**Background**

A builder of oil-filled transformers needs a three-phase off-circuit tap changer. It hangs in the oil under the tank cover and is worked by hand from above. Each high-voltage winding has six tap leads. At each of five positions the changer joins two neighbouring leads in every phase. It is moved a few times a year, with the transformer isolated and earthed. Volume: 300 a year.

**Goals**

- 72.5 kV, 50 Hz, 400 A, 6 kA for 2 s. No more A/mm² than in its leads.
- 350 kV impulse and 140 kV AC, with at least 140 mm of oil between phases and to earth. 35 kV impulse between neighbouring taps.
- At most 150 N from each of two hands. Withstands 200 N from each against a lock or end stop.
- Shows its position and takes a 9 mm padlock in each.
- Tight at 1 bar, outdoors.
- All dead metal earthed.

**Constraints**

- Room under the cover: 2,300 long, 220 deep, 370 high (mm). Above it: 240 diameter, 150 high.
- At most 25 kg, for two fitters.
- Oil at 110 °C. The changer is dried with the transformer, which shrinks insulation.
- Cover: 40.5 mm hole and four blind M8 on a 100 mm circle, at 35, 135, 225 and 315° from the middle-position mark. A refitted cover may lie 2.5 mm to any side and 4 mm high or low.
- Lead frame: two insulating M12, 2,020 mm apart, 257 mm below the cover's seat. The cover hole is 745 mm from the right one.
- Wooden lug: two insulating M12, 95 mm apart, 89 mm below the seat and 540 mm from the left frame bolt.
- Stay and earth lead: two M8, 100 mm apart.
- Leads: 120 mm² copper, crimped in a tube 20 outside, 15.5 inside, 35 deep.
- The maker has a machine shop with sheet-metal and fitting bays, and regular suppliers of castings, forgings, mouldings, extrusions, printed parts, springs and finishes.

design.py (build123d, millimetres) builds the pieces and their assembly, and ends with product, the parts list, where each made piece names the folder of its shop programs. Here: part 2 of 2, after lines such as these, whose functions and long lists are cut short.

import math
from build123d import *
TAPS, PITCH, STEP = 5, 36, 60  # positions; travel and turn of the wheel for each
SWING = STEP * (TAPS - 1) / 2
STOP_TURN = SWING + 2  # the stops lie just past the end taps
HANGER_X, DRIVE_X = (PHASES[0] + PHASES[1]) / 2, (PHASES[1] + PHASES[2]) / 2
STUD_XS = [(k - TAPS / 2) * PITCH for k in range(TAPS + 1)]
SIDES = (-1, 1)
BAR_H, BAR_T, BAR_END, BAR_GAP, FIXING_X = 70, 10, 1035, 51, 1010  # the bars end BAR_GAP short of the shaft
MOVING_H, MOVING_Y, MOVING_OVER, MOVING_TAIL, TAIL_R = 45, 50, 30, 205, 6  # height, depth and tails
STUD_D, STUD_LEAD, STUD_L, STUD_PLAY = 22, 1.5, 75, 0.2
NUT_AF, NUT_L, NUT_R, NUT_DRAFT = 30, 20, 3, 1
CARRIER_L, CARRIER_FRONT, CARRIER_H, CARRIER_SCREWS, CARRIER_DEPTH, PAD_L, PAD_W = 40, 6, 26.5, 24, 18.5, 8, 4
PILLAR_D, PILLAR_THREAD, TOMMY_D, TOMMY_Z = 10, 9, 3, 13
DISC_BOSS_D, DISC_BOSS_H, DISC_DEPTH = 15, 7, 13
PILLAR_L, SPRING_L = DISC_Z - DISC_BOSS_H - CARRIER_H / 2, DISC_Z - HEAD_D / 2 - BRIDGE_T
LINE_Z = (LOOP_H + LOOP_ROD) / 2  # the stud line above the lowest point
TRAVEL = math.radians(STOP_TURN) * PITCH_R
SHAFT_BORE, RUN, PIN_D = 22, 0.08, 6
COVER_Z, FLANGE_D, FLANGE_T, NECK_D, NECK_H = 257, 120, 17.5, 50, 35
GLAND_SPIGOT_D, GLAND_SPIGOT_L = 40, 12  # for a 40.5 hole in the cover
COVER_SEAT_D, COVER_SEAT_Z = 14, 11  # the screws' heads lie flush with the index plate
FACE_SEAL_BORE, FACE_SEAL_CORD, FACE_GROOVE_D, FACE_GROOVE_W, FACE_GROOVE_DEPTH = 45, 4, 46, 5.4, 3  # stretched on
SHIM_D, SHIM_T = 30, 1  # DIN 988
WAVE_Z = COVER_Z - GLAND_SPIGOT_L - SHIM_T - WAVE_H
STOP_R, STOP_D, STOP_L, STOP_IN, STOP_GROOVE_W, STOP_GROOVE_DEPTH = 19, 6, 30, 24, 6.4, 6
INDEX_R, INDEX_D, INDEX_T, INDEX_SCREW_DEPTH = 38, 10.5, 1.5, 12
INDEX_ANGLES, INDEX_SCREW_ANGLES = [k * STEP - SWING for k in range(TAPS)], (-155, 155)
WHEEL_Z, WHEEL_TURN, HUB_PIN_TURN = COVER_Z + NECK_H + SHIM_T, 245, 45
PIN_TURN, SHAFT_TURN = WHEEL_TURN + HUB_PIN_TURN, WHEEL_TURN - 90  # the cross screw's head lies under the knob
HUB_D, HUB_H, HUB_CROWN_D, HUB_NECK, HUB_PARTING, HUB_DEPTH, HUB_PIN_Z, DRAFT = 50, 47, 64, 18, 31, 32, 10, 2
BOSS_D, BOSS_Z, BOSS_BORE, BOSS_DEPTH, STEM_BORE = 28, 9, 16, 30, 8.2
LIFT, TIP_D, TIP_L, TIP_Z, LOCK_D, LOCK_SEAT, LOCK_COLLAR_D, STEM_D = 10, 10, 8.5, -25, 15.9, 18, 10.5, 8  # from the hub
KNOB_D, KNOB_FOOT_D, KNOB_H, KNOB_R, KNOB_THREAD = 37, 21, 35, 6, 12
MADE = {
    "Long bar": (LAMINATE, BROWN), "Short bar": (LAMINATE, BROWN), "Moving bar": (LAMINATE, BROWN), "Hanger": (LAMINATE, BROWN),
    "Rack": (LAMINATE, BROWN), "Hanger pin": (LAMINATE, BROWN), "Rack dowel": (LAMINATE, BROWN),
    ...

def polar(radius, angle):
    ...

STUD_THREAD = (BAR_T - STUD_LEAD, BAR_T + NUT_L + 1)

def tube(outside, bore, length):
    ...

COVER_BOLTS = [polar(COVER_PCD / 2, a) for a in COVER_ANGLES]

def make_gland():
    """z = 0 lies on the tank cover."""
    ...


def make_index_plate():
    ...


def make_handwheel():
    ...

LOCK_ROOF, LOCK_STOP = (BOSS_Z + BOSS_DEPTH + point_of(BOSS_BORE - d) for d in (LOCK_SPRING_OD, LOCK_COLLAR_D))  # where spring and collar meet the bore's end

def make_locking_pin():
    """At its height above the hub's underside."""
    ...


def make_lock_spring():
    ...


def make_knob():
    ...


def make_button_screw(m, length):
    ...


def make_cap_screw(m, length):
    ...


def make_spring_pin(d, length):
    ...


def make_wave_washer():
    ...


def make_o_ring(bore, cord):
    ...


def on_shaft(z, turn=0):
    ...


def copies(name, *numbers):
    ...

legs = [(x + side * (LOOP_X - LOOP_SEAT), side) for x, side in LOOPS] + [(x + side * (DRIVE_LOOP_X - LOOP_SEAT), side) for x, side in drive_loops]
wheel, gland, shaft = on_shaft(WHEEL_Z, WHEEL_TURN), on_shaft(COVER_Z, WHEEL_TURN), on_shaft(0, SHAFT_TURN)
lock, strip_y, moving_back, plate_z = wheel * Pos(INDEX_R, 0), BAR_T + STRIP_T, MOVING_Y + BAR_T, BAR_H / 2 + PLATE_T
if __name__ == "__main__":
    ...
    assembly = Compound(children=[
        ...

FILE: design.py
        *[on_shaft(z - SHIM_T) * tube(SHIM_D, SHAFT_BORE, SHIM_T) for z in (WAVE_Z, COVER_Z - GLAND_SPIGOT_L, WHEEL_Z)],  # Shim
        on_shaft(WAVE_Z) * make_wave_washer(),  # Wave washer-1
        gland * make_gland(),  # Gland-1
        gland * Pos(Z=FACE_GROOVE_DEPTH - FACE_SEAL_CORD / 2) * make_o_ring(FACE_SEAL_BORE, FACE_SEAL_CORD),  # Cover seal-1
        gland * Pos(Z=FLANGE_T) * make_index_plate(),  # Index plate-1
        *[gland * Pos(*polar(INDEX_R, a), FLANGE_T + INDEX_T) * make_button_screw(6, 10) for a in INDEX_SCREW_ANGLES],  # Index screw
        *[gland * Pos(*p, COVER_SEAT_Z) * make_cap_screw(8, 20) for p in COVER_BOLTS],  # Cover screw
        wheel * make_handwheel(),  # Handwheel-1
        on_shaft(WHEEL_Z + HUB_PIN_Z, PIN_TURN) * Rot(Y=90) * make_spring_pin(PIN_D, HUB_D),  # Hub pin-1
        wheel * Pos(-STOP_R, 0, STOP_IN - STOP_L / 2) * make_spring_pin(STOP_D, STOP_L),  # Stop pin-1
        lock * make_locking_pin(),  # Locking pin-1
        lock * Pos(Z=LOCK_SEAT) * make_lock_spring(),  # Lock spring-1
        lock * Pos(Z=HUB_H) * make_knob(),  # Knob-1
    ])

    # Every thread without a lock nut is set with an oil-proof thread locker
    FASTENERS = {
        "Loop screw": "ISO7380 M5x12", "Foot screw": "ISO7380 M6x25", "Carrier screw": "ISO7380 M6x25", "Index screw": "ISO7380 M6x10",
        "Cover screw": "ISO4762 M8x20", "Plate screw": "ISO10642 M6x20", "Foot nut": "ISO7040 M6", "Pillar bolt": "ISO4017 M8x20",
        "Washer": "ISO7089 M8", "Guide screw": "ISO4762 M6x75", "Guide nut": "ISO7040 M6", "Cross nut": "ISO7040 M6",
    }
    SPRING_PINS = {"Pinion pin": "6 x 40", "Sleeve pin": "6 x 30", "Hub pin": "6 x 50", "Stop pin": "6 x 30"}
    pieces = {name: {"folder": name.lower().replace(" ", "_"), "material": material, "finish": finish} for name, (material, finish) in MADE.items()}
    pieces |= {name: {"bought": size, "finish": "stainless steel"} for name, size in FASTENERS.items()}
    pieces |= {name: {"bought": f"slotted spring pin ISO 8752 {size}", "material": "stainless spring steel 301", "finish": "stainless steel"} for name, size in SPRING_PINS.items()}
    pieces |= {f"{name} washer": {"bought": "conical spring washer DIN 6796 M6, 6.4 x 14 x 1.5", "material": "stainless spring steel 301", "finish": "stainless steel", "grams": 1.4}
               for name in ("Foot", "Guide", "Carrier")}

    def thread(male, d, pitch, start, end):
        return {"male": male, "d": d, "pitch": pitch, "from": [0, 0, start], "to": [0, 0, end]}

    pieces |= {
        "Bush": {"bought": "flanged sintered bush 20 x 26 x 15, flange 32 x 3", "material": "sintered bronze", "finish": "bronze", "grams": 27},
        "Circlip": {"bought": "shaft circlip DIN 471 22 x 1.2, groove 21 x 1.3", "material": "spring steel", "finish": "blackened spring steel", "grams": 1.5},
        "Shim": {"bought": "shim ring 22 x 30 x 1, DIN 988", "material": "stainless steel 304", "finish": "stainless steel", "grams": 2.5},
        "Wave washer": {"bought": "wave spring washer for bearing 6001, 27.6 x 23 x 0.3, 40 N", "material": "spring steel", "finish": "bright steel", "grams": 0.4, "flexible": True},
        "Cross screw": {"bought": "shoulder screw 8 x 30, M6, ISO 7379, A2", "material": "stainless steel 304", "finish": "stainless steel", "grams": 19, "threads": [thread(True, 6, 1, 0, -11)]},
        "Shaft seal": {"bought": "ORING 18x2.5", "material": "rubber FKM", "finish": "black rubber"},
        "Cover seal": {"bought": "ORING 45x4", "material": "rubber FKM", "finish": "black rubber"},
        "Knob": {"bought": "tapered knob 33 x 35 with M6 insert", "material": "bakelite", "finish": "black plastic", "grams": 30, "threads": [thread(False, 6, 1, 0, KNOB_THREAD + 3)]},
    }
    pieces["Cover screw"]["hosted"] = True  # they end in the pad on the tank cover
    pieces["Stud"]["threads"] = [thread(True, STUD_D, STUD_LEAD, *STUD_THREAD)]
    pieces["Stud nut"]["threads"] = [thread(False, STUD_D, STUD_LEAD, 0, NUT_L)]
    pieces["Contact pillar"]["threads"] = [thread(True, 6, 1, -2, -PILLAR_THREAD), thread(True, 6, 1, PILLAR_L + 2, PILLAR_L + PILLAR_THREAD)]
    pieces["Carrier"]["threads"] = [thread(False, 6, 1, -CARRIER_H / 2, CARRIER_H / 2)]
    pieces["Shield disc"]["threads"] = [thread(False, 6, 1, -DISC_BOSS_H, DISC_DEPTH - DISC_BOSS_H - 1.5)]

    UP, DOWN, FRONT, BACK, LEFT, RIGHT = [0, 0, 1], [0, 0, -1], [0, -1, 0], [0, 1, 0], [-1, 0, 0], [1, 0, 0]
    RADIAL, CROSS, COUNTER = ([*polar(1, a), 0] for a in (PIN_TURN, WHEEL_TURN, WHEEL_TURN + 180))

    def put(names, way, travel):
        return {"put": names, "from": way, "travel": travel}

    def fit_loop(n, bracket_copy, way):
        """A loop is screwed to its bracket, threaded along the bar and screwed on."""
        inward = RIGHT if n % 2 else LEFT
        steps = [{"put": [f"Shield loop-{n}"]}, put([bracket_copy], inward, 40), put(copies("Loop screw", 2 * n - 1, 2 * n), inward, 50)]
        return [{"group": f"loop {n}", "steps": steps}, put([f"@loop {n}"], way, BAR_END + 100 - way[0] * legs[n - 1][0]),
                *[put(copies(name, 2 * n - 1, 2 * n), FRONT, 70) for name in ("Foot washer", "Foot screw")]]

    def fit_end_stud(n, stud_copy):
        steps = [{"put": [stud_copy]}, put([f"Bond strip-{n}"], FRONT, 80)]
        return [{"group": f"end stud {n}", "steps": steps}, put([f"@end stud {n}"], BACK, 100)]

    def fit_contacts(numbers, way):
        return [put(copies(name, *numbers), way, 60) for name in ("Contact pillar", "Bridge", "Contact spring", "Shield disc")]

    def fit_plate(n, way):
        steps = [{"put": [f"Drive plate-{n}"]}, put([f"Bush-{n}"], [0, 0, -way[2]], 20)]
        return [{"group": f"plate {n}", "steps": steps}, put([f"@plate {n}"], way, 60), put(copies("Plate screw", *range(4 * n - 3, 4 * n + 1)), way, 30)]

    def bolt_plate(n, way):
        return [put(copies(name, 2 * n - 1, 2 * n), way, 30) for name in ("Washer", "Pillar bolt")]

    def on_lock(z):
        return list((lock * Pos(Z=z)).position)

    six, eighteen = range(1, 7), range(1, 19)
    end_studs = copies("Stud", *[n for n in eighteen if n % len(STUD_XS) < 2])
    product = {
        "name": "Three-phase off-circuit tap changer, 72.5 kV, 400 A",
        "yearly": 300,
        "pieces": pieces,
        "bodies": {
            "frame": ["Long bar-1"],  # the gland is tied to the bars only through the transformer
            # Both shafts turn with the sleeve, which tilts and slides on their balls as the cover moves
            "wheel": ["Handwheel-1", "Hub pin-1", "Stop pin-1", "Drive shaft-1", "Circlip-1", "Sleeve-1", "Pinion shaft-1", "Pinion-1", "Pinion pin-1",
                      "Lock spring-1", "Sleeve pin-1", "Cross screw-1", "Cross nut-1", *copies("Shaft seal", 1, 2)],
            "lock": ["Locking pin-1", "Knob-1"],
            # Each bridge floats on its pillar under its contact spring, and dips about 1 between two studs
            "slider": ["Moving bar-1", "Rack-1", *copies("Rack dowel", 1, 2, 3), *copies("Carrier", 1, 2, 3),
                       *[c for name in ("Carrier screw", "Carrier washer", "Contact pillar", "Bridge", "Contact spring", "Shield disc") for c in copies(name, *six)]],
        },
        "joins": [
            *[[a, b, "press"] for a, b in (
                ("Bush-1", "Drive plate-1"), ("Bush-2", "Drive plate-2"), ("Pinion pin-1", "Pinion-1"), ("Pinion pin-1", "Pinion shaft-1"),
                ("Sleeve pin-1", "Drive shaft-1"), ("Hub pin-1", "Handwheel-1"), ("Hub pin-1", "Drive shaft-1"), ("Stop pin-1", "Handwheel-1"))],
            ["Cover seal-1", "Gland-1", "press"],  # it clings to its groove by 2% of stretch until the cover squeezes it
            ["Circlip-1", "Drive shaft-1", "snap"], ["Hanger pin-1", "Hanger-1", "glue"], ["Hanger pin-1", "Long bar-1", "glue"],
            ["Rack-1", "Moving bar-1", "glue"], *[[a, b, "glue"] for a in copies("Rack dowel", 1, 2, 3) for b in ("Rack-1", "Moving bar-1")],
            *[[f"Bond strip-{n}", stud_copy, "solder"] for n, stud_copy in zip(six, end_studs)],  # tin-silver
        ],
        "joints": [
            {"name": "select", "type": "hinge", "on": "frame", "moves": "wheel", "at": list(wheel.position), "axis": UP, "range": [-STOP_TURN, STOP_TURN],
             "after": {"lift": LIFT}, "holds_by": ["Locking pin-1", "Gland-1"]},
            {"name": "lift", "type": "slide", "on": "wheel", "moves": "lock", "at": on_lock(BOSS_Z), "axis": UP, "range": [0, LIFT]},
            {"name": "travel", "type": "slide", "on": "frame", "moves": "slider", "at": [DRIVE_X, MOVING_Y + BAR_T / 2, LINE_Z], "axis": LEFT, "range": [-TRAVEL, TRAVEL]},
        ],
        "couples": [{"follows": "travel", "drive": "select", "ratio": TRAVEL / STOP_TURN, "between": ["Rack-1", "Pinion-1"]}],
        "stops": [*[{"joint": "select", "at": s * STOP_TURN, "between": ["Stop pin-1", "Gland-1"]} for s in SIDES],
                  {"joint": "lift", "at": 0, "between": ["Knob-1", "Handwheel-1"]}, {"joint": "lift", "at": LIFT, "between": ["Locking pin-1", "Handwheel-1"]}],
        "springs": [{"copy": "Lock spring-1", "from": ["lock", on_lock(LOCK_SEAT)], "to": ["wheel", on_lock(LOCK_ROOF)]}],
        "order": [
            {"put": copies("Post", 1, 2)}, *fit_plate(1, DOWN),
            put(["Long bar-1", "Short bar-1"], FRONT, 80),
            *fit_loop(7, "Drive bracket-1", LEFT), *fit_loop(8, "Drive bracket-2", RIGHT),
            *fit_loop(4, "Loop bracket-4", LEFT), *fit_loop(3, "Loop bracket-3", LEFT),
            put(["Hanger-1"], LEFT, 600), put(["Hanger pin-1"], DOWN, 40),
            *fit_loop(2, "Loop bracket-2", LEFT), *fit_loop(1, "Loop bracket-1", LEFT),
            *fit_loop(5, "Loop bracket-5", RIGHT), *fit_loop(6, "Loop bracket-6", RIGHT),
            *[step for n, stud_copy in zip(six, end_studs) for step in fit_end_stud(n, stud_copy)], put(copies("Foot nut", *range(1, 13)), BACK, 40),
            put([c for c in copies("Stud", *eighteen) if c not in end_studs], BACK, 100), put(copies("Stud nut", *eighteen), FRONT, 80),
            {"group": "moving bar", "steps": [{"put": ["Moving bar-1"]}, put(["Rack-1"], FRONT, 30), put(copies("Rack dowel", 1, 2, 3), BACK, 30)]},
            put(["@moving bar"], RIGHT, 2100),
            *[{"put": copies("Guide sleeve", *six[n::2]), "path": [[50 * side, 0, 0], [0, 0, 80]]} for n, side in enumerate(SIDES)],
            put(copies("Guide washer", *six), FRONT, 70), put(copies("Guide screw", *six), FRONT, 140),
            put(copies("Guide bush", *six), BACK, 40), put(copies("Guide nut", *six), BACK, 30),
            put(copies("Carrier", 1, 2, 3), UP, 60), *[put(copies(name, *six), BACK, 40) for name in ("Carrier washer", "Carrier screw")],
            *fit_contacts((1, 3, 5), DOWN), *fit_contacts((2, 4, 6), UP),
            put(copies("Back pillar", 1, 2), UP, 80), *bolt_plate(1, DOWN),
            put(["Pinion-1"], UP, 80), *fit_plate(2, UP), *bolt_plate(2, UP),
            put(["Pinion shaft-1"], UP, 110), put(["Pinion pin-1"], RADIAL, 80),
            put(["Sleeve-1"], UP, 40), put(["Cross screw-1"], CROSS, 50), put(["Cross nut-1"], COUNTER, 20),
            {"group": "wheel", "steps": [{"put": ["Handwheel-1"]}, put(["Stop pin-1"], DOWN, 35), put(["Lock spring-1"], DOWN, 50),
                                         put(["Locking pin-1"], DOWN, 70), put(["Knob-1"], UP, 40)]},
            {"group": "head", "steps": [{"put": ["Drive shaft-1"]}, put(["Sleeve pin-1"], CROSS, 40), put(["Circlip-1"], UP, 90), put(["Shim-1"], UP, 90),
                                        put(["Wave washer-1"], UP, 90), put(["Shim-2"], UP, 90), put(copies("Shaft seal", 1, 2), UP, 70),
                                        put(["Gland-1"], UP, 90), put(["Cover seal-1"], DOWN, 160), put(["Index plate-1"], UP, 60),
                                        put(copies("Index screw", 1, 2), UP, 30), put(["Shim-3"], UP, 40), put(["@wheel"], UP, 70),
                                        put(["Hub pin-1"], RADIAL, 60)]},
            put(["@head"], UP, 40), put(copies("Cover screw", 1, 2, 3, 4), UP, 130),
        ],
        "show": [{"move": {"lift": LIFT}, "seconds": 0.4}, {"move": {"select": SWING}, "seconds": 1.2}, {"move": {"lift": 0}, "seconds": 0.4},
                 {"move": {"lift": LIFT}, "seconds": 0.4}, {"move": {"select": -SWING}, "seconds": 2}, {"move": {"select": 0}, "seconds": 1.2},
                 {"move": {"lift": 0}, "seconds": 0.4}],
        "stands": False,
        "mounted": ["Long bar-1", "Short bar-1", "Hanger-1", "Gland-1"],  # the bars' ends on the transformer's lead frame, the hanger under its cover, the gland on it
        "part_of": "oil-filled transformer",
        "spec": {"volts": 72500, "amps": 400, "hz": 50, "ka": 6, "bil_kv": 350, "watts_lost": 30, "cooling": "ONAN",
                 "mates": [["Gland-1", "PCD 100"], ["Hanger-1", "holes 95"], ["Stud-1", "crimp barrel 120 mm2"], ["Long bar-1", "hole 13.5"], ["Short bar-1", "hole 13.5"]],
                 "work": [{"drive": "select", "by": "hand", "out": "travel", "travel": PITCH * (TAPS - 1), "newtons": 470}],  # from tap 1 to tap 5
                 "loads": [{"joint": "select", "newton_metres": 36}]},  # both hands on the rim, against the lock or a stop
    }
